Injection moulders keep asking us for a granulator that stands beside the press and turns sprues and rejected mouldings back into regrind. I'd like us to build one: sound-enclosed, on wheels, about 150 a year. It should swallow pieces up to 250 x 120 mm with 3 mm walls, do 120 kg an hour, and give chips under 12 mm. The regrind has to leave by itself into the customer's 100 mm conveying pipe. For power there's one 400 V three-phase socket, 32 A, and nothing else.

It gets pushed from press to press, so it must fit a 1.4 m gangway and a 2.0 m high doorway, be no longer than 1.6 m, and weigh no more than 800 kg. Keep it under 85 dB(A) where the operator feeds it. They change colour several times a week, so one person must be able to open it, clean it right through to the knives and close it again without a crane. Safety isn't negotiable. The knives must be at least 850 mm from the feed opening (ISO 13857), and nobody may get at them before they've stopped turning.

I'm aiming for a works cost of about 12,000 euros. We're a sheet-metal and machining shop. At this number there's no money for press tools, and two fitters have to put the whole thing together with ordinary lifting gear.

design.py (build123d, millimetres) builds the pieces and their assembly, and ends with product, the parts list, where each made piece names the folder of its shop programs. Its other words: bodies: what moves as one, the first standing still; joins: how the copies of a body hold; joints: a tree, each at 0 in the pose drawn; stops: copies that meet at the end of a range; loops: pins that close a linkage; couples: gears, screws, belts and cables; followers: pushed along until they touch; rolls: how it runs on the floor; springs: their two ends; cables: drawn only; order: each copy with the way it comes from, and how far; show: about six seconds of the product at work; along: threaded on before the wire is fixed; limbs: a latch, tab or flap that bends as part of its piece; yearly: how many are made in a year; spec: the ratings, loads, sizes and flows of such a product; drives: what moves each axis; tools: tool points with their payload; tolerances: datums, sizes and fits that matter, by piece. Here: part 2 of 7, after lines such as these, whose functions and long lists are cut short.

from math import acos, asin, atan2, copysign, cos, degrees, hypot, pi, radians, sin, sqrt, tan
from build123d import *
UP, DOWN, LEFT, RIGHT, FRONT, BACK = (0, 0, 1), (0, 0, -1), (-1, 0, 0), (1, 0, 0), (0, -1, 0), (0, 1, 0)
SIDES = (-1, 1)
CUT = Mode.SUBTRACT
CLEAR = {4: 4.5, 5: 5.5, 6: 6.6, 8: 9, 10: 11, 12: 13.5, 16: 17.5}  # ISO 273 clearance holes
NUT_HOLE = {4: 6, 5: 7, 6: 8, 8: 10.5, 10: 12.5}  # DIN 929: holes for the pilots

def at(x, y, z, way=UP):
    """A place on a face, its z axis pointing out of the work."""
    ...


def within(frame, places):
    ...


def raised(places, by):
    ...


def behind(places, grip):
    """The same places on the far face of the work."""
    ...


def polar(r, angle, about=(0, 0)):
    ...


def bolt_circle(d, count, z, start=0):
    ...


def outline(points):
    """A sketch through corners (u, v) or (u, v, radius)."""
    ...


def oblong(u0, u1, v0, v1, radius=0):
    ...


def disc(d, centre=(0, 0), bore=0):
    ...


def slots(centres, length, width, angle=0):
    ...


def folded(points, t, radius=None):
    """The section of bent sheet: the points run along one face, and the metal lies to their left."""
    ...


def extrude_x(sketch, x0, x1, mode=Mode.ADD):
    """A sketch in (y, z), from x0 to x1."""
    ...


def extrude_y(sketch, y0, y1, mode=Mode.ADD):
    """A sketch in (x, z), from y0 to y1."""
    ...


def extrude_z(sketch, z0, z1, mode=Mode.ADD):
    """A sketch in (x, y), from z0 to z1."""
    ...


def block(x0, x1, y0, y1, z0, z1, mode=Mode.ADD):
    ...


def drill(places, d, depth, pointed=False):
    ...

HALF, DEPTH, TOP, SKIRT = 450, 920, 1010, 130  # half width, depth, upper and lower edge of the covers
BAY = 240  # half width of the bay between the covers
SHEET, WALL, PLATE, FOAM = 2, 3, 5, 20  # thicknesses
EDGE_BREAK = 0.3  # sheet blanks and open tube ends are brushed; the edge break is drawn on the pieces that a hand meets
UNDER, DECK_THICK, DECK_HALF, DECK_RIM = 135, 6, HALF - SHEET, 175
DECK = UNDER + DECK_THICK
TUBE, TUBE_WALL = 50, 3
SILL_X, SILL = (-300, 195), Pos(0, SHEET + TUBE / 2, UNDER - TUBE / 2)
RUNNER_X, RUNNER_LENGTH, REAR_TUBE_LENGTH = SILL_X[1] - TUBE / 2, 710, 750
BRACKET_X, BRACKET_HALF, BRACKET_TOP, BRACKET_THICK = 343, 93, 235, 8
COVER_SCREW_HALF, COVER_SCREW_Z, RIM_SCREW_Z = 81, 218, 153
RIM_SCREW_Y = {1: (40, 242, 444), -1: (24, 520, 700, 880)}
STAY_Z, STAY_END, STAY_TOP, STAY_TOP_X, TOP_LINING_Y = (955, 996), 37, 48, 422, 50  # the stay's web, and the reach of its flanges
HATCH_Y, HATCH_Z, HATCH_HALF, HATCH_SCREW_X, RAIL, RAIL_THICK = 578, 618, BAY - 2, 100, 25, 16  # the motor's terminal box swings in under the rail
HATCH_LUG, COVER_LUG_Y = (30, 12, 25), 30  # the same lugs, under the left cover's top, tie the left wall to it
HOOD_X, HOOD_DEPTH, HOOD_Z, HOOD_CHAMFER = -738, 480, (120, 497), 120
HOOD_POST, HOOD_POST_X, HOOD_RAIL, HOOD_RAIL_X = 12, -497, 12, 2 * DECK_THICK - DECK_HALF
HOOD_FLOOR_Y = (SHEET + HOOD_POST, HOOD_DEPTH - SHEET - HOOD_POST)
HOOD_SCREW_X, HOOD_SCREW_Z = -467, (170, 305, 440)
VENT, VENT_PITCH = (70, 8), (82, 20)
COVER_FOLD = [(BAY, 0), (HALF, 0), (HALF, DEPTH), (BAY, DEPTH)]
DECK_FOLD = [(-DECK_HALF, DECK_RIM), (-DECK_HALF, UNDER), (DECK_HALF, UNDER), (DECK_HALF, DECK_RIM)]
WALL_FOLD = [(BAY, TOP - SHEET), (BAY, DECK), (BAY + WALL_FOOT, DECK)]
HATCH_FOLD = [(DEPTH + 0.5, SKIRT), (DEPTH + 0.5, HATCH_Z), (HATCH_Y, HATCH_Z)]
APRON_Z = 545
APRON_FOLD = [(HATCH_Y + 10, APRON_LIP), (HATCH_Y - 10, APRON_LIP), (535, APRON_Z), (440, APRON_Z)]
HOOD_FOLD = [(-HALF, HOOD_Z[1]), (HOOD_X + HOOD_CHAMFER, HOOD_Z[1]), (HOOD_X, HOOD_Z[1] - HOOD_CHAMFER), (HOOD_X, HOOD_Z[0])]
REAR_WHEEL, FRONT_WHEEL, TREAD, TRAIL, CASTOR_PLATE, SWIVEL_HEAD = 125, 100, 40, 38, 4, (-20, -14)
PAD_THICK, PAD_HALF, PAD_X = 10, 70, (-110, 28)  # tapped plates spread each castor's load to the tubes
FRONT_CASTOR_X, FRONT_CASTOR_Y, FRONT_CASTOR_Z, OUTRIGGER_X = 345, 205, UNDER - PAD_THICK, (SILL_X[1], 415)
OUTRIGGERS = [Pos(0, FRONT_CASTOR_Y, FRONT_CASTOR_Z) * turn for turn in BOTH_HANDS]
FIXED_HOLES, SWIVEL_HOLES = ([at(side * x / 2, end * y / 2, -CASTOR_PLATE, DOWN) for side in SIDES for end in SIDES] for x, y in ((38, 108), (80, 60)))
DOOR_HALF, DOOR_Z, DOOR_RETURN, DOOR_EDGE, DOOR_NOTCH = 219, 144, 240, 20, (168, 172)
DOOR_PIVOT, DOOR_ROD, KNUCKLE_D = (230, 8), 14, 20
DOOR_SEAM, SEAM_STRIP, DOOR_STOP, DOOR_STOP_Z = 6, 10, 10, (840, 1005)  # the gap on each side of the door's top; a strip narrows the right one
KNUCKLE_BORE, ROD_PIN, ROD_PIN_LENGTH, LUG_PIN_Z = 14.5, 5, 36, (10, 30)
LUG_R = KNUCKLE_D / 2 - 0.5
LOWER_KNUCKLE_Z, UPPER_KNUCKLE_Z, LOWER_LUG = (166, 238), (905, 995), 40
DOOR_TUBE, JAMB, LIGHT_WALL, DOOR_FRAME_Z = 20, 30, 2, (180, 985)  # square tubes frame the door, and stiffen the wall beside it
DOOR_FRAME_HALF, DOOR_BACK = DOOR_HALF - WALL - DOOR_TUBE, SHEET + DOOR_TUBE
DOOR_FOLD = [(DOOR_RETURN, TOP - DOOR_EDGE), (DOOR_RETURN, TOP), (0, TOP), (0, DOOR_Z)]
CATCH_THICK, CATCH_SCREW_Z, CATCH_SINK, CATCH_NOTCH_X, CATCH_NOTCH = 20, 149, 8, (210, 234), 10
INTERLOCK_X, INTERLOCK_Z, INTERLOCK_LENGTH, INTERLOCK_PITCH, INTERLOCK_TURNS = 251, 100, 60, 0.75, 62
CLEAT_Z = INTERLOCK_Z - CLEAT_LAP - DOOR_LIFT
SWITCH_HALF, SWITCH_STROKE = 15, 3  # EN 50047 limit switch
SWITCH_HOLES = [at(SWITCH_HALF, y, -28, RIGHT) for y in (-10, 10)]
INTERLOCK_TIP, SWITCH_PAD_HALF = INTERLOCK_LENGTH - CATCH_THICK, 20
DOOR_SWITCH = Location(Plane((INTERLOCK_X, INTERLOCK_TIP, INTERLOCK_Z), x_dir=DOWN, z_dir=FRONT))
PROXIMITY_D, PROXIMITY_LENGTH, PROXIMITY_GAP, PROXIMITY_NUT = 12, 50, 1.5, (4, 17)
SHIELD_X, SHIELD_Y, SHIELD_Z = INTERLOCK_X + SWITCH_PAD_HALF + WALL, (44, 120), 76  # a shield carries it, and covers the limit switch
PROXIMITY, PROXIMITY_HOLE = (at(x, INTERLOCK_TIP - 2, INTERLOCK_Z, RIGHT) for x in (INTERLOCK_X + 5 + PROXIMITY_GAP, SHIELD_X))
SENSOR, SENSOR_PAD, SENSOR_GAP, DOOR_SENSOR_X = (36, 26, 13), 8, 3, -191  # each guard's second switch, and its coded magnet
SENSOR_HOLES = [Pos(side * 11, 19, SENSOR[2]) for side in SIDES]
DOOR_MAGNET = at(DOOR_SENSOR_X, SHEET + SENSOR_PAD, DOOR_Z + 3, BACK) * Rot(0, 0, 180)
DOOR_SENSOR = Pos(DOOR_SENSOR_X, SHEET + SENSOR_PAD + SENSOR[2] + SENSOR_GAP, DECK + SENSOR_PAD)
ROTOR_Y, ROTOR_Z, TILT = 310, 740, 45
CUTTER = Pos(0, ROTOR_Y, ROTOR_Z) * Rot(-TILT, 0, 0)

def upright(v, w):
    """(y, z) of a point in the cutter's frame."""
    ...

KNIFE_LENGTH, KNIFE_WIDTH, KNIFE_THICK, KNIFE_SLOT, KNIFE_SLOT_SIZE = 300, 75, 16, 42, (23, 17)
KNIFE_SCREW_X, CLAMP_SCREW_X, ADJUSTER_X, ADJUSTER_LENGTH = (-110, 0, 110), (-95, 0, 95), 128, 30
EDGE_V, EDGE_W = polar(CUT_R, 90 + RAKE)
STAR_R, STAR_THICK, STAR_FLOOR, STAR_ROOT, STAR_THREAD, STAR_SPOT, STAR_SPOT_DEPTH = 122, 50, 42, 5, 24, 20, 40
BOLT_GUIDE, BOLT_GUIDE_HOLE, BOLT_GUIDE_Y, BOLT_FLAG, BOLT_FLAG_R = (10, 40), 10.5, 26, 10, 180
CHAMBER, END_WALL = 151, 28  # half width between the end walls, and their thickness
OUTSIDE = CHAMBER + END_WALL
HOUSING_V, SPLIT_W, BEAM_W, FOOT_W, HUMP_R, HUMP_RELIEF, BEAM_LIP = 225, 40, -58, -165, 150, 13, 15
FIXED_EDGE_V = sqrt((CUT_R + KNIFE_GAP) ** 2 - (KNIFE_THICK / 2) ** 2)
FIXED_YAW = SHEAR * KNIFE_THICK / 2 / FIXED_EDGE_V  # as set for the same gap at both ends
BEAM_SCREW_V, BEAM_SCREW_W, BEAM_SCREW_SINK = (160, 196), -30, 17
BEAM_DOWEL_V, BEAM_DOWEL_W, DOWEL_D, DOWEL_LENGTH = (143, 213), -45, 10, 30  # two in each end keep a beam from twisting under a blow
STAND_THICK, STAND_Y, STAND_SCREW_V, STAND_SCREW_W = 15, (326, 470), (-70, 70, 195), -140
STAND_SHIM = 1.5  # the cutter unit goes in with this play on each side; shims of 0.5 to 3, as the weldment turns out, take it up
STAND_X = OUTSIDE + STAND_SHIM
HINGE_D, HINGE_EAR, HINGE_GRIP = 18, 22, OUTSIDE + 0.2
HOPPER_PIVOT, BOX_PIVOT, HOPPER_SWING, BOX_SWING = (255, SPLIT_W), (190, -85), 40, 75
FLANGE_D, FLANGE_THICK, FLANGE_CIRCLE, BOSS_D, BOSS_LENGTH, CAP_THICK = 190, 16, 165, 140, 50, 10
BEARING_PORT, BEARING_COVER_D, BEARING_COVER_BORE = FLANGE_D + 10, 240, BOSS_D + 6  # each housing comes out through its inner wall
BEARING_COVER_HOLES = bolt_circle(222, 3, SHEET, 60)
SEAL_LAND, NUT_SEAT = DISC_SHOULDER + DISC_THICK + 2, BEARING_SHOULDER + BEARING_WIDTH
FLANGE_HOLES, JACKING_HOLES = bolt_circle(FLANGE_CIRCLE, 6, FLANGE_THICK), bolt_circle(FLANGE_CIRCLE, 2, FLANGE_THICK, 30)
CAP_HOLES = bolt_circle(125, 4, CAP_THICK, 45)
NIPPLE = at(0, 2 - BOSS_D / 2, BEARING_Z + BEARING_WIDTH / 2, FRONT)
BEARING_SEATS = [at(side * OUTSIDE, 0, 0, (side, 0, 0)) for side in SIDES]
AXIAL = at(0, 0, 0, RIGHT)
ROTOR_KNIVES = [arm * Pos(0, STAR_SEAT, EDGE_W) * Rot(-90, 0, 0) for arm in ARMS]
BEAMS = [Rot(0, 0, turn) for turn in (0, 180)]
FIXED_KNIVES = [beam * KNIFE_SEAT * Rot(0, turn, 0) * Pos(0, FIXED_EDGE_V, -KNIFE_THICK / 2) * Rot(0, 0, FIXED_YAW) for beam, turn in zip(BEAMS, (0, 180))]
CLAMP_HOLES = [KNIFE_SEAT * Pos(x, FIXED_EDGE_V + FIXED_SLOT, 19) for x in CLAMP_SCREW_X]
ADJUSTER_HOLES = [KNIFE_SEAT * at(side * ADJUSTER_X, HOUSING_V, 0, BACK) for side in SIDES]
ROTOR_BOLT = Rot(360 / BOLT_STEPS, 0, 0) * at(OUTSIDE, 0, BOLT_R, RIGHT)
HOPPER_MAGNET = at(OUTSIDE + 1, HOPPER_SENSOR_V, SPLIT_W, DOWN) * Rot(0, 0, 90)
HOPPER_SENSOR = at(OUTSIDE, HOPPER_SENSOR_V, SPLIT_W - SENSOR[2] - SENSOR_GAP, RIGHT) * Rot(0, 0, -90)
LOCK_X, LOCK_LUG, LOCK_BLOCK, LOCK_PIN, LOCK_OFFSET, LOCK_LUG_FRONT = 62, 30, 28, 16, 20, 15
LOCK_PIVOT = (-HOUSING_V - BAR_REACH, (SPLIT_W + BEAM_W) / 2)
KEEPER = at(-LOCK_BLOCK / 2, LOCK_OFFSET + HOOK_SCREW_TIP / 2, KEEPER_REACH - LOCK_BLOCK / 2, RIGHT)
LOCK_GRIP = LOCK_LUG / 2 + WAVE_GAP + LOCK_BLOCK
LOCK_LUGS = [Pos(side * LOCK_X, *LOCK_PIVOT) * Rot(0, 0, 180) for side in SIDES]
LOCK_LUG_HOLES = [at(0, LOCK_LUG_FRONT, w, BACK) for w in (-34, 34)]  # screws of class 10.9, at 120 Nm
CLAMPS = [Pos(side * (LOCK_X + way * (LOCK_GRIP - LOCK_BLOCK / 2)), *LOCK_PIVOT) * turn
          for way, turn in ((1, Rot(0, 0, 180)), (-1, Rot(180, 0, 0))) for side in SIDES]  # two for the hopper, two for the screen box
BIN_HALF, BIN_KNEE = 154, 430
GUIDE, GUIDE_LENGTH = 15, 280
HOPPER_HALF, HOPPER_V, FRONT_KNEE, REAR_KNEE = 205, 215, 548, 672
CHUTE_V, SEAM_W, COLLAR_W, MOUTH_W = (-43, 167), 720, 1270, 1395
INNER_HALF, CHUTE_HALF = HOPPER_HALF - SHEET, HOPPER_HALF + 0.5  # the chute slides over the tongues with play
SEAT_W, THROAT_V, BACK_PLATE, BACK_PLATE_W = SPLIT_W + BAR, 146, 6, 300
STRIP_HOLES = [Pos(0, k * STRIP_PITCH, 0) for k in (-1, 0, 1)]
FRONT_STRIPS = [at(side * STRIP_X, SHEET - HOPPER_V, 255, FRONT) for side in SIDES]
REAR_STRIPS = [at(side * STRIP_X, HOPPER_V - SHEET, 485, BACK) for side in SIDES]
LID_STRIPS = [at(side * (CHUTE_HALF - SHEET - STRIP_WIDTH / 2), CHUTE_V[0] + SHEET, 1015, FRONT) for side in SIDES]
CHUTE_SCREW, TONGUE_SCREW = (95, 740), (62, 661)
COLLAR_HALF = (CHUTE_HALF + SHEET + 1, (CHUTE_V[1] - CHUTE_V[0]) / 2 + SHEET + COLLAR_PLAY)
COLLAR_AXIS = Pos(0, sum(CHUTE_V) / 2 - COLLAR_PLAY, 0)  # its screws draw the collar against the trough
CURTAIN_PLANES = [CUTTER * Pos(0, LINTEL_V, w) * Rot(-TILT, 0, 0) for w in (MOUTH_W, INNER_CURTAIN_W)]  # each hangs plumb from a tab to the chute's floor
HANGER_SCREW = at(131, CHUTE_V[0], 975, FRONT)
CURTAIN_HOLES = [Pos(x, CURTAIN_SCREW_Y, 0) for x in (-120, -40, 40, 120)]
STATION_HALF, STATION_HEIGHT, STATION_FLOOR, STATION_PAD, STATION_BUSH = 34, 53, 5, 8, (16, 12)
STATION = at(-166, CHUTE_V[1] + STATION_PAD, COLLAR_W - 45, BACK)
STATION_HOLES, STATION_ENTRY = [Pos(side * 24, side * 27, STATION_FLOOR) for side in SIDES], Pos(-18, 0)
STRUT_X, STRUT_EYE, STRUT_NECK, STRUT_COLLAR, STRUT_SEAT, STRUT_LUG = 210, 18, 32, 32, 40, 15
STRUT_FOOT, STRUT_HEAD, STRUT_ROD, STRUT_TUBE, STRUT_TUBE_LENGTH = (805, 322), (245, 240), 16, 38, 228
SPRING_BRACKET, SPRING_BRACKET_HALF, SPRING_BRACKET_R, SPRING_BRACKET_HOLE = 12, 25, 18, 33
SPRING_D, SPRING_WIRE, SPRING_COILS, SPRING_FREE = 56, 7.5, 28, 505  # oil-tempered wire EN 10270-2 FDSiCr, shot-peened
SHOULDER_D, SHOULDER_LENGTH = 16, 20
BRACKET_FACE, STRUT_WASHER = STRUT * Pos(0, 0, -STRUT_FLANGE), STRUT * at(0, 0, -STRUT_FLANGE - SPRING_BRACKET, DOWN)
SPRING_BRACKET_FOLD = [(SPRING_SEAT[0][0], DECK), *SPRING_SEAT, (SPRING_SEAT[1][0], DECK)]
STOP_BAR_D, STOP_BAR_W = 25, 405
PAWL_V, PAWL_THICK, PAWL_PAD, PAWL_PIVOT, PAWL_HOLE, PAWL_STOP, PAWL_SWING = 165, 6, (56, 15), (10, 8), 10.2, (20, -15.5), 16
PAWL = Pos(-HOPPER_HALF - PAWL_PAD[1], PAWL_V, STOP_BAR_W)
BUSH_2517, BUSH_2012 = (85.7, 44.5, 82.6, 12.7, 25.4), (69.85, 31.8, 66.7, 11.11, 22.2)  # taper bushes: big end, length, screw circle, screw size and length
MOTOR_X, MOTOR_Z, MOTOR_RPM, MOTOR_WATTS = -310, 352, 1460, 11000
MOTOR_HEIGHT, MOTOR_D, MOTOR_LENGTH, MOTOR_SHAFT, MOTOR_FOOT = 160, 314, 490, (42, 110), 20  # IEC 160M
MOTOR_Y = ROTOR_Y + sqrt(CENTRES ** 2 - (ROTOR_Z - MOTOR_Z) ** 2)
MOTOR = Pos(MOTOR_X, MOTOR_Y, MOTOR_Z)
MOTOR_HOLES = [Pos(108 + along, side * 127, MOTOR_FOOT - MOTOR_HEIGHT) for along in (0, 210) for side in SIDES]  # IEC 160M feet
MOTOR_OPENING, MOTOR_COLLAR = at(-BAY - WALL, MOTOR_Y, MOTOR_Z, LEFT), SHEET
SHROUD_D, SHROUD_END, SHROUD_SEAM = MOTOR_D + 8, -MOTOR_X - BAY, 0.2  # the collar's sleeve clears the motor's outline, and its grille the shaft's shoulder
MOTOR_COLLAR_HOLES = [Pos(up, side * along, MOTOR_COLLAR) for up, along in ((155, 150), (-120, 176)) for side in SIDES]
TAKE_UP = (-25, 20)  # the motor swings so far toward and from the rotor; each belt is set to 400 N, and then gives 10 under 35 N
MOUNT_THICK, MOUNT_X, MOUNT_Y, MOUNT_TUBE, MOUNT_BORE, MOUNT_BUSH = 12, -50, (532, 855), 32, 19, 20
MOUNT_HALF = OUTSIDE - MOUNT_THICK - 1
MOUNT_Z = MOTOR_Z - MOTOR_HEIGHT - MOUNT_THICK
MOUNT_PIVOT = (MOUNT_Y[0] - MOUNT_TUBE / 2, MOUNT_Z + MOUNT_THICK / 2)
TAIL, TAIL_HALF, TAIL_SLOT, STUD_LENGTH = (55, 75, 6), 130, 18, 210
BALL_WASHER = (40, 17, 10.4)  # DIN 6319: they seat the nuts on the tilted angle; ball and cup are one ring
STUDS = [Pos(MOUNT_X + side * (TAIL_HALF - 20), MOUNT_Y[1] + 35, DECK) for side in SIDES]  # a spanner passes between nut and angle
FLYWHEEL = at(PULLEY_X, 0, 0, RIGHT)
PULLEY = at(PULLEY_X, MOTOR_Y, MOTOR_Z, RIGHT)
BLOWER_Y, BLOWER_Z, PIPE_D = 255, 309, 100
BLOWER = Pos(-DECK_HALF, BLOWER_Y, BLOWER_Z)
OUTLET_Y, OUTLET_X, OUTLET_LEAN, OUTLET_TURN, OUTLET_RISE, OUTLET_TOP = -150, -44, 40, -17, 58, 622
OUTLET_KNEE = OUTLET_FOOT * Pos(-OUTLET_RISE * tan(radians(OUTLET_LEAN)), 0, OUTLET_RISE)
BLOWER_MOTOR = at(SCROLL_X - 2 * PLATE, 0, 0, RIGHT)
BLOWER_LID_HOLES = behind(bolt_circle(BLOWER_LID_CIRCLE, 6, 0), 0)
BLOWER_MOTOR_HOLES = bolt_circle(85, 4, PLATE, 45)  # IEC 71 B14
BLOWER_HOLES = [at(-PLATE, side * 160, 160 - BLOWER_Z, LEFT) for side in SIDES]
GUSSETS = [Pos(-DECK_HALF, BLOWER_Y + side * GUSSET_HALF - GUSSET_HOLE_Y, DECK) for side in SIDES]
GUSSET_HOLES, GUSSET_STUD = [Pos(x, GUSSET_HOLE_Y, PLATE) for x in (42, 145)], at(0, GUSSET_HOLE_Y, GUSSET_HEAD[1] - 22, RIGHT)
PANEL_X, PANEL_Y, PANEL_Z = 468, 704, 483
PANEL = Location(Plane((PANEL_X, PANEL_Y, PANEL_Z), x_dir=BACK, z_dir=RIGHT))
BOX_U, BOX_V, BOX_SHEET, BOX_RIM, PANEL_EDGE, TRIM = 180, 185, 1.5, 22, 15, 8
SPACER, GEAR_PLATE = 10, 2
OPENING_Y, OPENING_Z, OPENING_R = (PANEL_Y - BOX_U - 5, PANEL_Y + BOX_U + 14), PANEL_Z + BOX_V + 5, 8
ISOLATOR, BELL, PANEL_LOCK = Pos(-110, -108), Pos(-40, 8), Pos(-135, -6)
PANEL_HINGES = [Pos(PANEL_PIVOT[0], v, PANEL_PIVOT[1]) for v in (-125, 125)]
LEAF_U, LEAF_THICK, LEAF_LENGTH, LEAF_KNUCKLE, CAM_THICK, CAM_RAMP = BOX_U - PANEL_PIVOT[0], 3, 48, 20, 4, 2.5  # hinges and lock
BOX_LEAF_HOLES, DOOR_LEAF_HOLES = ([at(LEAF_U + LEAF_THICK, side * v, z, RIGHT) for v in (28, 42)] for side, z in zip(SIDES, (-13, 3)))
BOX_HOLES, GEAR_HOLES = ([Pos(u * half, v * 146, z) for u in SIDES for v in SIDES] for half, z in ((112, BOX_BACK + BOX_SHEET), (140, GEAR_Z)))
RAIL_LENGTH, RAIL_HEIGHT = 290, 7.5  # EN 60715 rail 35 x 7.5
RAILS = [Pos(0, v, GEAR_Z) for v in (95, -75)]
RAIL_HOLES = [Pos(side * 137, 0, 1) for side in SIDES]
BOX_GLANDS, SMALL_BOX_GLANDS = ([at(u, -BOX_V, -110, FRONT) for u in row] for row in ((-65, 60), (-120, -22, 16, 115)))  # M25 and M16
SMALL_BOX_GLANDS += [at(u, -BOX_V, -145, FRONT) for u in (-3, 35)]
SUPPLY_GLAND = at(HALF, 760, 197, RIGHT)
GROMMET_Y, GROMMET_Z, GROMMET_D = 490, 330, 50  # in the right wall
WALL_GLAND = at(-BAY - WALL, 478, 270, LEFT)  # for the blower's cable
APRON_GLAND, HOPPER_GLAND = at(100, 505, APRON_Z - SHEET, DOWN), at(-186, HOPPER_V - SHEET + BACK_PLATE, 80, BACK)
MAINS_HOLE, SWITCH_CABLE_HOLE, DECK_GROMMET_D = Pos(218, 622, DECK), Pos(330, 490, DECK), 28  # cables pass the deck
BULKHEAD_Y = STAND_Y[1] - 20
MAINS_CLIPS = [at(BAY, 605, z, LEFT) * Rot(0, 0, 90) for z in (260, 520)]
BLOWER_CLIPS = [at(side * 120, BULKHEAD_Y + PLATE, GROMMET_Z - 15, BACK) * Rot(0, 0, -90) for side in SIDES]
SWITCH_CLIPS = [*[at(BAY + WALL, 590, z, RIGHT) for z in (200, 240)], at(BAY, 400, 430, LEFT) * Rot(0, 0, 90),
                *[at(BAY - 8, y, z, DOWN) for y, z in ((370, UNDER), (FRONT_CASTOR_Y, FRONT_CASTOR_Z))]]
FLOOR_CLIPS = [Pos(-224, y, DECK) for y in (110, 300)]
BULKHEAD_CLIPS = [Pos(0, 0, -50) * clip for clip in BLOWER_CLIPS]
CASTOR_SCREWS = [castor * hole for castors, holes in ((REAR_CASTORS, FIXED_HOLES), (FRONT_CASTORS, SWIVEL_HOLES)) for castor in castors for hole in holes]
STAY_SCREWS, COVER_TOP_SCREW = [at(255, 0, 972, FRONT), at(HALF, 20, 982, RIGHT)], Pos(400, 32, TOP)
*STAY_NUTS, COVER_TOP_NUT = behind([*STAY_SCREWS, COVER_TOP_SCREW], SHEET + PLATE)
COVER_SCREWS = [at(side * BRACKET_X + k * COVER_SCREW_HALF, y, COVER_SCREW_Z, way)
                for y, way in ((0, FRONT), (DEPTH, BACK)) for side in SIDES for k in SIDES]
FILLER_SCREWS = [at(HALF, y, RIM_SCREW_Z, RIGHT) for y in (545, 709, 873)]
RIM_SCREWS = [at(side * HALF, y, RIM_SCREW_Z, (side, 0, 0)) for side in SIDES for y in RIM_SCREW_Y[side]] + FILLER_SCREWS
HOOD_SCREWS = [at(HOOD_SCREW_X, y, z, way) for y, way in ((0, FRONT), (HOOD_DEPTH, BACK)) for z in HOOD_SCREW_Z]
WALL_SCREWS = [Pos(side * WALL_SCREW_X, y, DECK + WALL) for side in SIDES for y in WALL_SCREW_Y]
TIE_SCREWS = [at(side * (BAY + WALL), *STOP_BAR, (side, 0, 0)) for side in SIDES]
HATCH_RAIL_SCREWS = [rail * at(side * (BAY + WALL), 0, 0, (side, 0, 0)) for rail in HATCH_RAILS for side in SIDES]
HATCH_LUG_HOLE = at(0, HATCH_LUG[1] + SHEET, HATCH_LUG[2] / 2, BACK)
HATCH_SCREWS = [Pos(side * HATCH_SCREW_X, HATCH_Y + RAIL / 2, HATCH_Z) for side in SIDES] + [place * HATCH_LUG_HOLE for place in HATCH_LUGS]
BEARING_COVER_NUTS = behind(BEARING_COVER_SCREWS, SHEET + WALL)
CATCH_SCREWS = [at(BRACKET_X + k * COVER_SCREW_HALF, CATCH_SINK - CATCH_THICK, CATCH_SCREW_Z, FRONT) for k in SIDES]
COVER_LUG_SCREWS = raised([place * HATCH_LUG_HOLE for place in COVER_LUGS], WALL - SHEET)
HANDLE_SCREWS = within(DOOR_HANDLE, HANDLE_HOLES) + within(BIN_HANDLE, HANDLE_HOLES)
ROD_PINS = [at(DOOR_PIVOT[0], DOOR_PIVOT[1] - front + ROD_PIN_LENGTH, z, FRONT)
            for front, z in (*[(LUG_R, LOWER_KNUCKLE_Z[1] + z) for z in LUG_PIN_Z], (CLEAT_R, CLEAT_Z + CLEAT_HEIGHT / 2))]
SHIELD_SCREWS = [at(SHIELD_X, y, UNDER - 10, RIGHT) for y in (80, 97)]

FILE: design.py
SENSORS, MAGNETS = [DOOR_SENSOR, CUTTER * HOPPER_SENSOR], [DOOR_MAGNET, CUTTER * HOPPER_MAGNET]
SENSOR_SCREWS, MAGNET_SCREWS = ([place * hole for place in places for hole in SENSOR_HOLES] for places in (SENSORS, MAGNETS))
BOLT_SCREW = CUTTER * ROTOR_BOLT * Pos(0, BOLT_GUIDE_Y, BOLT_GUIDE[1])
PAWL_SCREW, PAWL_PIN = CUTTER * PAWL * at(-PAWL_PIVOT[1], 0, 0, LEFT), CUTTER * PAWL * at(10, *PAWL_STOP, LEFT)
HINGE_SHAFTS = [CUTTER * at(0, *HOPPER_PIVOT, RIGHT), CUTTER * at(0, *BOX_PIVOT, RIGHT), at(MOUNT_X, *MOUNT_PIVOT, RIGHT)]
HINGE_CLIPS = [shaft * at(0, 0, side * HINGE_GRIP, (0, 0, side)) for shaft in HINGE_SHAFTS for side in SIDES]
STAND_SCREWS = [CUTTER * at(side * (STAND_X + STAND_THICK), v, STAND_SCREW_W, (side, 0, 0)) for side in SIDES for v in STAND_SCREW_V]
BEAM_SCREWS = [CUTTER * at(side * (OUTSIDE - BEAM_SCREW_SINK), end * v, BEAM_SCREW_W, (side, 0, 0)) for side in SIDES for end in SIDES for v in BEAM_SCREW_V]
BEAM_DOWELS = [CUTTER * at(side * (CHAMBER - DOWEL_LENGTH / 2), end * v, BEAM_DOWEL_W, (side, 0, 0)) for end in SIDES for side in SIDES for v in BEAM_DOWEL_V]
HOUSINGS = within(CUTTER, BEARING_SEATS)
CAPS = raised(HOUSINGS, BOSS_LENGTH)
TAB_WASHERS = [CUTTER * AXIAL * Rot(turn, 0, 0) * Pos(0, 0, NUT_SEAT) for turn in (180, 0)]
FLANGE_SCREWS = [housing * hole for housing in HOUSINGS for hole in FLANGE_HOLES]
CAP_SCREWS = [cap * hole for cap in CAPS for hole in CAP_HOLES]
NIPPLES = [housing * NIPPLE for housing in HOUSINGS]
KNIFE_WASHERS = [CUTTER * knife * Pos(x, KNIFE_SLOT, KNIFE_THICK) for knife in ROTOR_KNIVES for x in KNIFE_SCREW_X]
SETTING_HOLES = [at(x, KNIFE_WIDTH, KNIFE_THICK / 2, BACK) for x in KNIFE_SCREW_X[::2]]
SETTING_NUTS = [CUTTER * knife * hole for knife in ROTOR_KNIVES for hole in SETTING_HOLES]
SETTING_SCREWS = raised(SETTING_NUTS, EDGE_W - KNIFE_WIDTH - STAR_FLOOR - 5.3)
CLAMP_SCREWS = [CUTTER * beam * hole for beam in BEAMS for hole in CLAMP_HOLES]
ADJUSTER_NUTS = within(CUTTER * BEAMS[1], ADJUSTER_HOLES)
ADJUSTERS = [place * Pos(0, 0, FIXED_EDGE_V + KNIFE_WIDTH + ADJUSTER_LENGTH - HOUSING_V + place.position.X * tan(radians(FIXED_YAW))) for place in ADJUSTER_NUTS]
PRESET_NUTS = within(CUTTER * FIXED_KNIVES[0], SETTING_HOLES)
PRESET_SCREWS = [place * Pos(0, 0, HOUSING_V - BEAM_LIP - FIXED_EDGE_V - KNIFE_WIDTH - place.position.X * tan(radians(FIXED_YAW))) for place in PRESET_NUTS]
LOCK_LUG_SCREWS = [CUTTER * lug * hole for lug in LOCK_LUGS for hole in LOCK_LUG_HOLES]
LOCK_CLIPS = [CUTTER * lug * at(side * LOCK_GRIP, 0, 0, (side, 0, 0)) for lug in LOCK_LUGS for side in SIDES]
WAVE_WASHERS = [CUTTER * at(side * (LOCK_X + way * (LOCK_LUG / 2 + 0.1)), *LOCK_PIVOT, (side * way, 0, 0)) for way in (1, -1) for side in SIDES]
HOOK_SCREWS = [CUTTER * clamp * at(0, LOCK_OFFSET, -LOCK_BLOCK / 2, DOWN) for clamp in CLAMPS]
HOOK_SPRINGS = [CUTTER * clamp * Pos(0, LOCK_OFFSET, LOCK_BLOCK / 2) for clamp in CLAMPS]
KEEPERS = [CUTTER * clamp * KEEPER for clamp in CLAMPS]
STRUT_SCREW = at(STRUT_X + SHOULDER_LENGTH / 2, *upright(*STRUT_HEAD), RIGHT)
MOTOR_WASHERS = within(MOTOR, MOTOR_HOLES)
MOUNT_BUSHES = [at(MOUNT_X + side * (MOUNT_HALF - MOUNT_BUSH), *MOUNT_PIVOT, (side, 0, 0)) for side in SIDES]
MOTOR_COLLAR_WASHERS = within(MOTOR_OPENING, MOTOR_COLLAR_HOLES)
MOTOR_COLLAR_NUTS = behind(MOTOR_COLLAR_WASHERS, MOTOR_COLLAR + WALL)
TAIL_TOPS = raised(STUDS, MOUNT_Z + TAIL[1] - DECK)
BALL_WASHERS = behind(TAIL_TOPS, TAIL[2]) + TAIL_TOPS
STUD_NUTS = STUDS + behind(STUDS, DECK_THICK) + raised(BALL_WASHERS, BALL_WASHER[2])
BLOWER_SCREWS = within(BLOWER, BLOWER_HOLES)
GUSSET_SCREWS, BLOWER_STUDS = [gusset * hole for gusset in GUSSETS for hole in GUSSET_HOLES], [gusset * GUSSET_STUD for gusset in GUSSETS]
IMPELLER = BLOWER * BLOWER_MOTOR
BLOWER_LID_SCREWS = within(IMPELLER, BLOWER_LID_HOLES)
BLOWER_MOTOR_SCREWS = within(IMPELLER, BLOWER_MOTOR_HOLES)
CHUTE_SCREWS = [CUTTER * at(side * CHUTE_HALF, *CHUTE_SCREW, (side, 0, 0)) for side in SIDES]
TONGUE_SCREWS = [CUTTER * at(side * HOPPER_HALF, *TONGUE_SCREW, (side, 0, 0)) for side in SIDES]
CURTAIN_SCREWS = raised([plane * hole for plane in CURTAIN_PLANES for hole in CURTAIN_HOLES], WALL)
COLLAR_HOLES = [at(side * 188, COLLAR_HALF[1], COLLAR_W + 40, BACK) for side in SIDES]
COLLAR_SCREWS = within(CUTTER * COLLAR_AXIS, COLLAR_HOLES)
COLLAR_NUTS = behind(COLLAR_SCREWS, 2 * SHEET)
STATION_SCREWS, FEED_STOP = within(CUTTER * STATION, STATION_HOLES), CUTTER * STATION * Pos(0, 0, STATION_HEIGHT)
BOX_WASHERS = within(PANEL, BOX_HOLES + GEAR_HOLES)
BOX_STUDS = within(PANEL, raised(BOX_HOLES, -BOX_SHEET - SPACER) + raised(GEAR_HOLES, -GEAR_PLATE - SPACER))
RAIL_SCREWS = [PANEL * rail * hole for rail in RAILS for hole in RAIL_HOLES]
RAIL_NUTS = behind(RAIL_SCREWS, GEAR_PLATE + 1)
LEAF_SCREWS = [PANEL * hinge * hole for hole in BOX_LEAF_HOLES + DOOR_LEAF_HOLES for hinge in PANEL_HINGES]
WELD_NUTS = behind(LEAF_SCREWS, LEAF_THICK + BOX_SHEET)
BELL_SCREW = PANEL * BELL * at(0, 0, -BOX_SHEET, DOWN)
GLANDS = within(PANEL, BOX_GLANDS) + [SUPPLY_GLAND]
GLAND_NUTS = behind(GLANDS[:-1], BOX_SHEET) + behind([SUPPLY_GLAND], SHEET)
SMALL_GLANDS = within(PANEL, SMALL_BOX_GLANDS) + [WALL_GLAND, APRON_GLAND, CUTTER * HOPPER_GLAND]
SMALL_GLAND_NUTS = behind(within(PANEL, SMALL_BOX_GLANDS), BOX_SHEET) + behind([WALL_GLAND], WALL) + behind([APRON_GLAND], SHEET)
CLIPS = MAINS_CLIPS + SWITCH_CLIPS + BLOWER_CLIPS
WALL_CLIPS, DECK_CLIPS = CLIPS[:5], SWITCH_CLIPS[3:]
CLIP_NUTS = behind(WALL_CLIPS, WALL)
EARTH_STUDS = [PANEL * at(BOX_U - BOX_SHEET, -20, -175, LEFT), PANEL * at(120, 70, -BOX_SHEET, DOWN), at(BRACKET_X, DEPTH - SHEET - BRACKET_THICK, 185, FRONT),
               CUTTER * at(192, HOPPER_V - SHEET + BACK_PLATE, 72, BACK), at(218, 500, APRON_Z)]  # box, its door, base, hopper and apron


def skin_holes(strips):
    return [strip * hole * Pos(0, 0, SHEET) for strip in strips for hole in STRIP_HOLES]


def bush_holes(bush):
    return bolt_circle(bush[2], 2, 0, 90)


def jack_hole(bush):
    """The third half hole, in which a screw drives the bush out."""
    return bolt_circle(bush[2], 1, 0, 180)


def on_rail(device):
    return PANEL * RAILS[device[0]] * Pos(device[1], 0, RAIL_HEIGHT)


SKIN_SCREWS = within(CUTTER, [*skin_holes(FRONT_STRIPS + REAR_STRIPS + LID_STRIPS), HANGER_SCREW])
FLYWHEEL_SCREWS = within(CUTTER * FLYWHEEL, behind(bush_holes(BUSH_2517), 0))
PULLEY_SCREWS = within(PULLEY, behind(bush_holes(BUSH_2012), 0))


# ================================================================ plain stock
def flat(sketch, thick, edge_break=0):
    """A flat piece with its outline in (y, z)."""
    with BuildPart() as part:
        extrude_x(sketch, 0, thick)
        break_edges(part, edge_break, thick)
    return part.part


def break_edges(part, size, thick=SHEET):
    """Chamfers the outline, windows and slots of sheet or plate on both faces; 0 leaves them as cut."""
    cut, skin = [], set()
    for face in part.faces():
        lengths = [round(edge.length, 3) for edge in face.edges()]
        if thick in lengths and face.area < thick * sum(lengths) / 2:
            cut += face.edges()
        else:
            skin.update(face.edges())
    if size:
        chamfer([edge for edge in cut if edge in skin and not edge.is_closed], size)


def tube(d, bore, length):
    with BuildPart() as part:
        extrude_z(disc(d, bore=bore), 0, length)
    return part.part


def bar(length, width, height):
    """Along x and centred on it, from y = 0 and z = 0."""
    with BuildPart() as part:
        Box(length, width, height, align=(Align.CENTER, Align.MIN, Align.MIN))
    return part.part


def square_tube(length, size=TUBE, wall=TUBE_WALL, open_ends=False):
    outer, inner = size / 2, size / 2 - wall
    with BuildPart() as part:
        extrude_x(oblong(-outer, outer, -outer, outer, 2 * wall), -length / 2, length / 2)
        extrude_x(oblong(-inner, inner, -inner, inner, wall), -length / 2, length / 2, CUT)
        if open_ends:
            chamfer(part.faces().filter_by(Axis.X).edges(), EDGE_BREAK)
    return part.part


def lug(height, width, thick, hole):
    """An eye about x that stands on a face so far below it."""
    with BuildPart() as part:
        extrude_x(outline([(-width, -height), (width, -height), (16, 18, 14), (-16, 18, 14)]), 0, thick)
        extrude_x(disc(hole), 0, thick, CUT)
    return part.part


# ================================================================ base
def make_deck(edge_break=EDGE_BREAK):
    with BuildPart() as part:
        extrude_y(folded(DECK_FOLD, DECK_THICK), SHEET, DEPTH - SHEET)
        for side in SIDES:
            for y in (0, DEPTH - 8):  # room for the covers' bends
                block(side * (DECK_HALF - 2 * DECK_THICK - 1), side * HALF, y, y + 8, UNDER, DECK_RIM, CUT)
        extrude_z(slots([(DOOR_PIVOT[0], 0)], 2 * DOOR_PIVOT[1] + 18, 18, 90), UNDER, DECK, CUT)
        extrude_z(slots([(x, 540 + 20 * k) for x in (-75, 75, 355) for k in range(8)], 100, 8), UNDER, DECK, CUT)  # motor air
        drill(raised(CASTOR_SCREWS, -CASTOR_PLATE), CLEAR[8], PAD_THICK + DECK_THICK)
        drill(raised(WALL_SCREWS, -WALL) + raised(RIM_SCREWS, -SHEET) + raised(BLOWER_SCREWS + GUSSET_SCREWS, -PLATE), 6, DECK_THICK)
        drill(STUDS, CLEAR[16], DECK_THICK)
        drill([MAINS_HOLE, SWITCH_CABLE_HOLE], DECK_GROMMET_D, DECK_THICK)
        drill(DECK_CLIPS[:1] + FLOOR_CLIPS, 5, DECK_THICK)
        break_edges(part, edge_break, DECK_THICK)
    return part.part


def make_sill():
    return square_tube(SILL_X[1] - SILL_X[0], open_ends=True)


def make_rear_tube():  # from castor to castor
    return square_tube(REAR_TUBE_LENGTH, open_ends=True)


def make_runner():
    return square_tube(RUNNER_LENGTH)


def make_outrigger(edge_break=EDGE_BREAK):  # from a runner to its front castor, under the deck
    with BuildPart() as part:
        extrude_z(oblong(*OUTRIGGER_X, -PAD_HALF, PAD_HALF, 5), 0, PAD_THICK)
        drill(within(Pos(FRONT_CASTOR_X, 0, 0), SWIVEL_HOLES), 8, CASTOR_PLATE + PAD_THICK)
        drill([OUTRIGGERS[1].inverse() * DECK_CLIPS[1]], 5, PAD_THICK)
        break_edges(part, edge_break, PAD_THICK)
    return part.part


def make_castor_pad():  # on the deck, over a rear castor and the end of the rear tube
    with BuildPart() as part:
        extrude_z(oblong(*PAD_X, -PAD_HALF, PAD_HALF, 5), DECK_THICK, DECK_THICK + PAD_THICK)
        drill(FIXED_HOLES, 8, CASTOR_PLATE + DECK_THICK + PAD_THICK)
    return part.part


def make_stand():
    head = STAND_SCREW_W + 25
    with BuildPart() as part:
        extrude_x(outline([(STAND_Y[0], DECK), (STAND_Y[1], DECK), (STAND_Y[1], 420, 20), (*upright(HOUSING_V, head), 10),
                           (*upright(-100, head), 10), (*upright(-100, FOOT_W), 10), (STAND_Y[0], 380, 60)]), 0, STAND_THICK)
        drill([at(STAND_THICK, *upright(v, STAND_SCREW_W), RIGHT) for v in STAND_SCREW_V], CLEAR[16], STAND_THICK)
    return part.part


def make_stand_shim():
    with BuildPart() as part:
        extrude_x(oblong(STAND_SCREW_V[0] - 24, STAND_SCREW_V[-1] + 24, STAND_SCREW_W - 23, STAND_SCREW_W + 23, 8), 0, STAND_SHIM)
        drill([at(STAND_SHIM, v, STAND_SCREW_W, RIGHT) for v in STAND_SCREW_V], CLEAR[16], STAND_SHIM)
    return part.part


def make_bulkhead():
    with BuildPart() as part:
        block(-STAND_X, STAND_X, BULKHEAD_Y, BULKHEAD_Y + PLATE, DECK, DECK + 270)
        drill(BLOWER_CLIPS + BULKHEAD_CLIPS, 5, PLATE)
    return part.part


def make_cover_bracket():
    with BuildPart() as part:
        extrude_y(outline([(-BRACKET_HALF, DECK), (BRACKET_HALF, DECK), (BRACKET_HALF, BRACKET_TOP, 8), (-BRACKET_HALF, BRACKET_TOP, 8)]), 0, BRACKET_THICK)
        drill([at(k * COVER_SCREW_HALF, 0, z, FRONT) for z in (COVER_SCREW_Z, CATCH_SCREW_Z) for k in SIDES], 8, BRACKET_THICK)
    return part.part


def make_hood_post(edge_break=EDGE_BREAK):
    inner, outer, toe, seam = -HALF - 1, HOOD_POST_X, -418, -385
    with BuildPart() as part:
        extrude_y(outline([(inner, 460), (outer, 460, 10), (outer, 100, 24), (-442, 100, 4), (-440, 118, 3), (toe, 122, 3), (toe, SKIRT - 1, 2),
                           (seam, SKIRT - 1), (seam, UNDER), (10 - DECK_HALF, UNDER), (5 - DECK_HALF, SKIRT - 1), (inner, SKIRT - 1)]), 0, HOOD_POST)
        drill([at(HOOD_SCREW_X, 0, z, FRONT) for z in HOOD_SCREW_Z], 8, HOOD_POST)
        break_edges(part, edge_break, HOOD_POST)
    return part.part


def make_hood_floor(edge_break=EDGE_BREAK):  # keeps hands from the belts
    outer, faces = HOOD_X + 2 * SHEET, (UNDER - HOOD_RAIL - WALL, UNDER - HOOD_RAIL)
    with BuildPart() as part:
        block(outer, HOOD_RAIL_X + HOOD_RAIL / 2, *HOOD_FLOOR_Y, *faces)
        block(outer, HOOD_POST_X - 1, 2 * SHEET, HOOD_DEPTH - 2 * SHEET, *faces)
        break_edges(part, edge_break, WALL)
    return part.part


def make_hood_rail():  # closes the gap between the deck and the hood's floor
    with BuildPart() as part:
        block(HOOD_RAIL_X, HOOD_RAIL_X + HOOD_RAIL, *HOOD_FLOOR_Y, UNDER - HOOD_RAIL, UNDER)
    return part.part


def make_bin_guide():
    return bar(GUIDE_LENGTH, GUIDE, GUIDE)


def make_bin_stop():
    return bar(2 * BIN_HALF + 12, GUIDE, GUIDE)


def make_mount_lug():
    return lug(MOUNT_PIVOT[1] - DECK, 26, MOUNT_THICK, HINGE_D)

def make_spring_bracket():
    with BuildPart() as part:
        extrude_x(folded(SPRING_BRACKET_FOLD, SPRING_BRACKET, SPRING_BRACKET_R), STRUT_X - SPRING_BRACKET_HALF, STRUT_X + SPRING_BRACKET_HALF)
        drill([BRACKET_FACE], SPRING_BRACKET_HOLE, SPRING_BRACKET)
    return part.part


def make_switch_pad():
    thick = UNDER - INTERLOCK_Z - SWITCH_HALF
    with BuildPart() as part:
        block(-SWITCH_HALF - thick, -SWITCH_HALF, -SWITCH_PAD_HALF, SWITCH_PAD_HALF, -65, -15)
        drill(raised(SWITCH_HOLES, -2 * SWITCH_HALF), 4, 14)
        drill(within(DOOR_SWITCH.inverse(), SHIELD_SCREWS), 5, WALL + 12)
    return part.part


def make_switch_shield(edge_break=EDGE_BREAK):
    _, y, z = PROXIMITY_HOLE.position
    with BuildPart() as part:
        extrude_y(folded([(INTERLOCK_X - SWITCH_PAD_HALF, SHIELD_Z), (SHIELD_X, SHIELD_Z), (SHIELD_X, UNDER - WALL)], WALL), *SHIELD_Y)
        extrude_x(outline([(SHIELD_Y[0], z + 13), (y - 13, z + 13, 8), (y - 13, z - 13, 8), (SHIELD_Y[0], z - 13)]), SHIELD_X - WALL, SHIELD_X)
        drill([PROXIMITY_HOLE], PROXIMITY_D + 0.5, WALL)
        drill(SHIELD_SCREWS, CLEAR[5], WALL)
        break_edges(part, edge_break, WALL)
    return part.part


def make_sensor_pad():
    with BuildPart() as part:
        block(-SENSOR[0] / 2, SENSOR[0] / 2, 0, 25, -SENSOR_PAD, 0)
        drill(SENSOR_HOLES, 4, SENSOR[2] + SENSOR_PAD)
    return part.part


def make_hatch_lug():
    with BuildPart() as part:
        add(bar(*HATCH_LUG))
        drill([HATCH_LUG_HOLE], 8, HATCH_LUG[1] + SHEET)
    return part.part


def motor_opening():
    """(y, z); the motor passes through it once its terminal box and eye are unscrewed."""
    sill = MOTOR_Z - MOTOR_HEIGHT - 5
    with BuildSketch(mode=Mode.PRIVATE) as sketch:
        add(disc(MOTOR_D + 2 * TAKE_UP[1] + 4, (MOTOR_Y, MOTOR_Z)))
        add(disc(SHROUD_D, polar(-TAKE_UP[0], degrees(atan2(ROTOR_Z - MOTOR_Z, ROTOR_Y - MOTOR_Y)), (MOTOR_Y, MOTOR_Z))))
        add(oblong(0, DEPTH, 0, sill), mode=CUT)
        add(oblong(MOTOR_Y - 160, MOTOR_Y + 160, sill, MOTOR_Z, 5))
    return sketch.sketch


def inner_wall(side):
    relief = SHEET + BRACKET_THICK + 0.5
    with BuildPart() as part:
        extrude_y(folded([(side * x, z) for x, z in WALL_FOLD][::side], WALL), SHEET, DEPTH - SHEET)
        for y in (0, DEPTH - relief):  # clears the cover brackets, past which the left wall slides in
            block(side * BAY, side * HALF, y, y + relief, DECK, DECK + 3 * WALL if side > 0 else BRACKET_TOP + 1, CUT)
        drill(WALL_SCREWS, CLEAR[6], WALL)
        drill(TIE_SCREWS, CLEAR[10], WALL)
        drill(HATCH_RAIL_SCREWS, CLEAR[8], WALL)
        drill(BEARING_COVER_NUTS, NUT_HOLE[5], WALL)
        extrude_x(disc(BEARING_PORT, (ROTOR_Y, ROTOR_Z)), -HALF, HALF, CUT)
        if side < 0:
            drill([WALL_GLAND], 16.5, WALL)
            drill(COVER_LUG_SCREWS, CLEAR[8], WALL)
            extrude_x(motor_opening(), -HALF, HALF, CUT)
            drill(MOTOR_COLLAR_NUTS, NUT_HOLE[5], WALL)
            extrude_x(disc(PIPE_D + 2, (BLOWER_Y, BLOWER_Z)), -HALF, HALF, CUT)
        else:
            drill(CLIP_NUTS, NUT_HOLE[5], WALL)
            extrude_x(disc(GROMMET_D, (GROMMET_Y, GROMMET_Z)), -HALF, HALF, CUT)
    return part.part


def make_left_wall():
    return inner_wall(-1)


def make_right_wall():
    return inner_wall(1)


def make_bearing_cover():
    with BuildPart() as part:
        extrude_z(disc(BEARING_COVER_D, bore=BEARING_COVER_BORE), 0, SHEET)
        drill(BEARING_COVER_HOLES, CLEAR[5], SHEET)
    return part.part


def make_cover_stay():  # ties the door's upper knuckle to the corner of the cover
    with BuildPart() as part:
        extrude_z(folded([(BAY + WALL, SHEET), (DECK_HALF, SHEET), (DECK_HALF, STAY_END)], PLATE), *STAY_Z)
        extrude_x(folded([(STAY_TOP, TOP - SHEET), (SHEET, TOP - SHEET), (SHEET, STAY_Z[0])], PLATE), BAY + WALL, STAY_TOP_X)
        drill(STAY_NUTS, NUT_HOLE[8], PLATE)
        drill([COVER_TOP_NUT], NUT_HOLE[10], PLATE)
    return part.part


def make_hatch_rail():  # one lies under each end of the hatch's top
    with BuildPart() as part:
        Box(2 * BAY, RAIL, RAIL_THICK)
        drill([at(side * BAY, 0, 0, (side, 0, 0)) for side in SIDES], 8, 20)
        drill([Pos(side * HATCH_SCREW_X, 0, RAIL_THICK / 2) for side in SIDES], 8, RAIL_THICK)
    return part.part


def make_apron():
    with BuildPart() as part:
        extrude_x(folded(APRON_FOLD, SHEET), -HATCH_HALF, HATCH_HALF)
        drill([APRON_GLAND], 16.5, SHEET)
    return part.part


def make_stop_bar():  # the open hopper lies on it
    with BuildPart() as part:
        Cylinder(STOP_BAR_D / 2, 2 * BAY)
        drill([at(0, 0, side * BAY, (0, 0, side)) for side in SIDES], 10, 24)
    return part.part


# ================================================================ covers
def vents(x, z, columns, rows):
    """Slots in a rear face, centred on x, from z upward"""
    centres = [(x + (k - (columns - 1) / 2) * VENT_PITCH[0], z + row * VENT_PITCH[1]) for k in range(columns) for row in range(rows)]
    extrude_y(slots(centres, *VENT), DEPTH - SHEET, DEPTH + 1, CUT)


def side_cover(side, edge_break):
    with BuildPart() as part:
        extrude_z(folded([(side * x, y) for x, y in COVER_FOLD][::side], SHEET), SKIRT, TOP - SHEET)
        extrude_x(slots([(y, SKIRT) for y in RIM_SCREW_Y[side]], 2 * (RIM_SCREW_Z - SKIRT) + 7, 7, 90), -HALF, HALF, CUT)
        drill(COVER_SCREWS + STAY_SCREWS, CLEAR[8], SHEET)
        if side > 0:
            extrude_x(oblong(*OPENING_Y, 0, OPENING_Z, OPENING_R), BAY, HALF, CUT)
            block(BAY, BAY + 13, 0, SHEET, SKIRT, DECK, CUT)  # clears the cleat
            drill(CATCH_SCREWS, CLEAR[8], CATCH_THICK)
        else:
            block(-BAY, -HALF, 45, HOOD_DEPTH - 25, SKIRT, HOOD_Z[1] - 12, CUT)  # for the blower
            vents(-BRACKET_X, 520, 2, 22)
        break_edges(part, edge_break)
    return part.part


def make_left_cover(edge_break=EDGE_BREAK):
    return side_cover(-1, edge_break)


def make_right_cover(edge_break=EDGE_BREAK):
    return side_cover(1, edge_break)


def cover_top(side, edge_break):
    corners = [(side * BAY, 0), (side * HALF, 0, 2 * SHEET), (side * HALF, DEPTH, 2 * SHEET), (side * BAY, DEPTH)]
    with BuildPart() as part:
        extrude_z(outline(corners[::side]), TOP - SHEET, TOP)
        if side > 0:
            drill([COVER_TOP_SCREW], CLEAR[10], SHEET)
        break_edges(part, edge_break)
    return part.part


def make_left_cover_top(edge_break=EDGE_BREAK):
    return cover_top(-1, edge_break)


def make_right_cover_top(edge_break=EDGE_BREAK):
    return cover_top(1, edge_break)


def make_left_lining():
    return flat(outline([(10, 500), (560, 500), (560, 440), (DEPTH - 10, 440), (DEPTH - 10, 985), (10, 985)]), FOAM)


def make_right_lining():
    return flat(outline([(40, 190), (505, 190), (505, 690), (DEPTH - 10, 690), (DEPTH - 10, 985), (40, 985)]), FOAM)


def make_top_lining():
    return bar(195, DEPTH - 2 * TOP_LINING_Y, FOAM)


def make_filler_plate(edge_break=EDGE_BREAK):
    with BuildPart() as part:
        block(HALF - SHEET, HALF, OPENING_Y[0] + 1, OPENING_Y[1] - 1, SKIRT, PANEL_Z - BOX_V - 1)
        drill(FILLER_SCREWS, CLEAR[6], SHEET)
        drill([SUPPLY_GLAND], 25.5, SHEET)
        break_edges(part, edge_break)
    return part.part


def make_edge_trim():
    y, z, foot, end = OPENING_Y[0], OPENING_Z, PANEL_Z - BOX_V - 10, OPENING_Y[1] - OPENING_R
    with BuildPart() as part:
        extrude_x(outline([(y - TRIM, foot), (y + 3, foot), (y + 3, z - 3, OPENING_R - 3), (end, z - 3), (end, z + TRIM), (y - TRIM, z + TRIM, OPENING_R + TRIM)]),
                  HALF - SHEET - 2, HALF + 3)
        extrude_x(outline([(0, foot), (y, foot), (y, z, OPENING_R), (DEPTH, z), (DEPTH, TOP), (0, TOP)]), HALF - SHEET, HALF, CUT)
    return part.part


def make_hatch(edge_break=EDGE_BREAK):
    with BuildPart() as part:
        extrude_x(folded(HATCH_FOLD, SHEET), -HATCH_HALF, HATCH_HALF)
        extrude_z(oblong(STRUT_X - SPRING_D / 2 - 4, HALF, 0, 800, 10), HATCH_Z - SHEET, HATCH_Z, CUT)
        vents(0, 190, 5, 10)
        drill(HATCH_SCREWS, CLEAR[8], SHEET)
        break_edges(part, edge_break)
    return part.part


def make_hatch_lining():
    return bar(2 * HATCH_HALF - 10, FOAM, 210)


def make_hood(edge_break=EDGE_BREAK):
    with BuildPart() as part:
        extrude_y(folded(HOOD_FOLD, SHEET), SHEET, HOOD_DEPTH - SHEET)
        extrude_z(slots([tuple((BLOWER * OUTLET_KNEE * Pos(10, 0)).position)[:2]], PIPE_D + 26, PIPE_D + 6, OUTLET_TURN), HOOD_Z[1] - SHEET, HOOD_Z[1], CUT)
        extrude_x(slots([(BLOWER_Y, BLOWER_Z + 14 * k) for k in range(-5, 4)], 120, 6), HOOD_X, HOOD_X + SHEET, CUT)  # motor air
        break_edges(part, edge_break)
    return part.part


def make_hood_end(edge_break=EDGE_BREAK):
    with BuildPart() as part:
        extrude_y(outline([HOOD_FOLD[0], *[(*p, 2 * SHEET) for p in HOOD_FOLD[1:3]], HOOD_FOLD[3], (-HALF, HOOD_Z[0] + 8)]), 0, SHEET)
        drill(HOOD_SCREWS[:3], CLEAR[8], SHEET)
        break_edges(part, edge_break)
    return part.part


# ================================================================ door
def make_door(edge_break=EDGE_BREAK):
    with BuildPart() as part:
        extrude_x(folded(DOOR_FOLD, SHEET), -DOOR_HALF, DOOR_HALF)
        block(DOOR_SEAM - BAY, -DOOR_HALF, 3 * SHEET, DOOR_RETURN - 3 * SHEET, TOP - SHEET, TOP)
        block(DOOR_NOTCH[0], DOOR_HALF, 0, SHEET, DOOR_Z, DOOR_NOTCH[1], CUT)
        drill(HANDLE_SCREWS[:2], CLEAR[6], SHEET)
        break_edges(part, edge_break)
    return part.part


def make_door_edge():
    rear, top = DOOR_RETURN - SHEET, TOP - SHEET
    return flat(outline([(SHEET, DOOR_NOTCH[1]), (DOOR_EDGE, DOOR_NOTCH[1]), (DOOR_EDGE, TOP - DOOR_EDGE, 4), (rear, TOP - DOOR_EDGE),
                         (rear, top, SHEET), (SHEET, top, SHEET)]), WALL)


def make_door_stile():
    return square_tube(DOOR_FRAME_Z[1] - DOOR_FRAME_Z[0], DOOR_TUBE, LIGHT_WALL)


def make_door_rail():
    return square_tube(2 * DOOR_FRAME_HALF, DOOR_TUBE, LIGHT_WALL)


def make_door_lining():
    half, (x, _, z) = DOOR_FRAME_HALF - 2, HANDLE_SCREWS[0].position
    with BuildPart() as part:
        block(-half, half, SHEET, SHEET + FOAM, *[end - side * (DOOR_TUBE + 2) for side, end in zip(SIDES, DOOR_FRAME_Z)])
        drill(raised(HANDLE_SCREWS[:2], FOAM), 24, FOAM)
        block(-half, x, SHEET, SHEET + FOAM, z - 12, z + 12, CUT)
    return part.part


def make_door_top_lining():
    return bar(2 * DOOR_HALF - 16, DOOR_RETURN - 16, FOAM)


def door_lug(height, pins=()):
    r, (x, y), back = LUG_R, (DOOR_HALF - DOOR_PIVOT[0], 5.5), ROD_PIN_LENGTH - LUG_R
    tangent = degrees(atan2(y, x) - acos(r / hypot(x, y)))
    with BuildPart() as part:
        with BuildSketch():
            with BuildLine():
                eye = ThreePointArc(polar(r, -tangent), (r, 0), polar(r, tangent))
                Polyline(eye @ 1, (x, y), (x, -y), eye @ 0)
            make_face()
            if pins:  # a boss behind the eye seats them
                add(outline([(x, 0), (r, 0), (r, back, 5), (x, back, 5)]))
            Circle(KNUCKLE_BORE / 2, mode=CUT)
        extrude(amount=height)
        for z in pins:
            extrude_y(disc(ROD_PIN, (0, z)), -KNUCKLE_D, back, CUT)
    return part.part


def make_upper_door_lug():
    return door_lug(TOP - UPPER_KNUCKLE_Z[1])


def make_lower_door_lug():
    return door_lug(LOWER_LUG, LUG_PIN_Z)


def make_upper_knuckle():
    return tube(KNUCKLE_D, KNUCKLE_BORE, UPPER_KNUCKLE_Z[1] - UPPER_KNUCKLE_Z[0])


def make_lower_knuckle():
    return tube(KNUCKLE_D, KNUCKLE_BORE, LOWER_KNUCKLE_Z[1] - LOWER_KNUCKLE_Z[0])


def make_door_rod():
    with BuildPart() as part:
        extrude_z(disc(DOOR_ROD), 0, TOP - CLEAT_Z)
        for pin in ROD_PINS:
            extrude_y(disc(ROD_PIN, (0, pin.position.Z - CLEAT_Z)), -DOOR_ROD, DOOR_ROD, CUT)
    return part.part
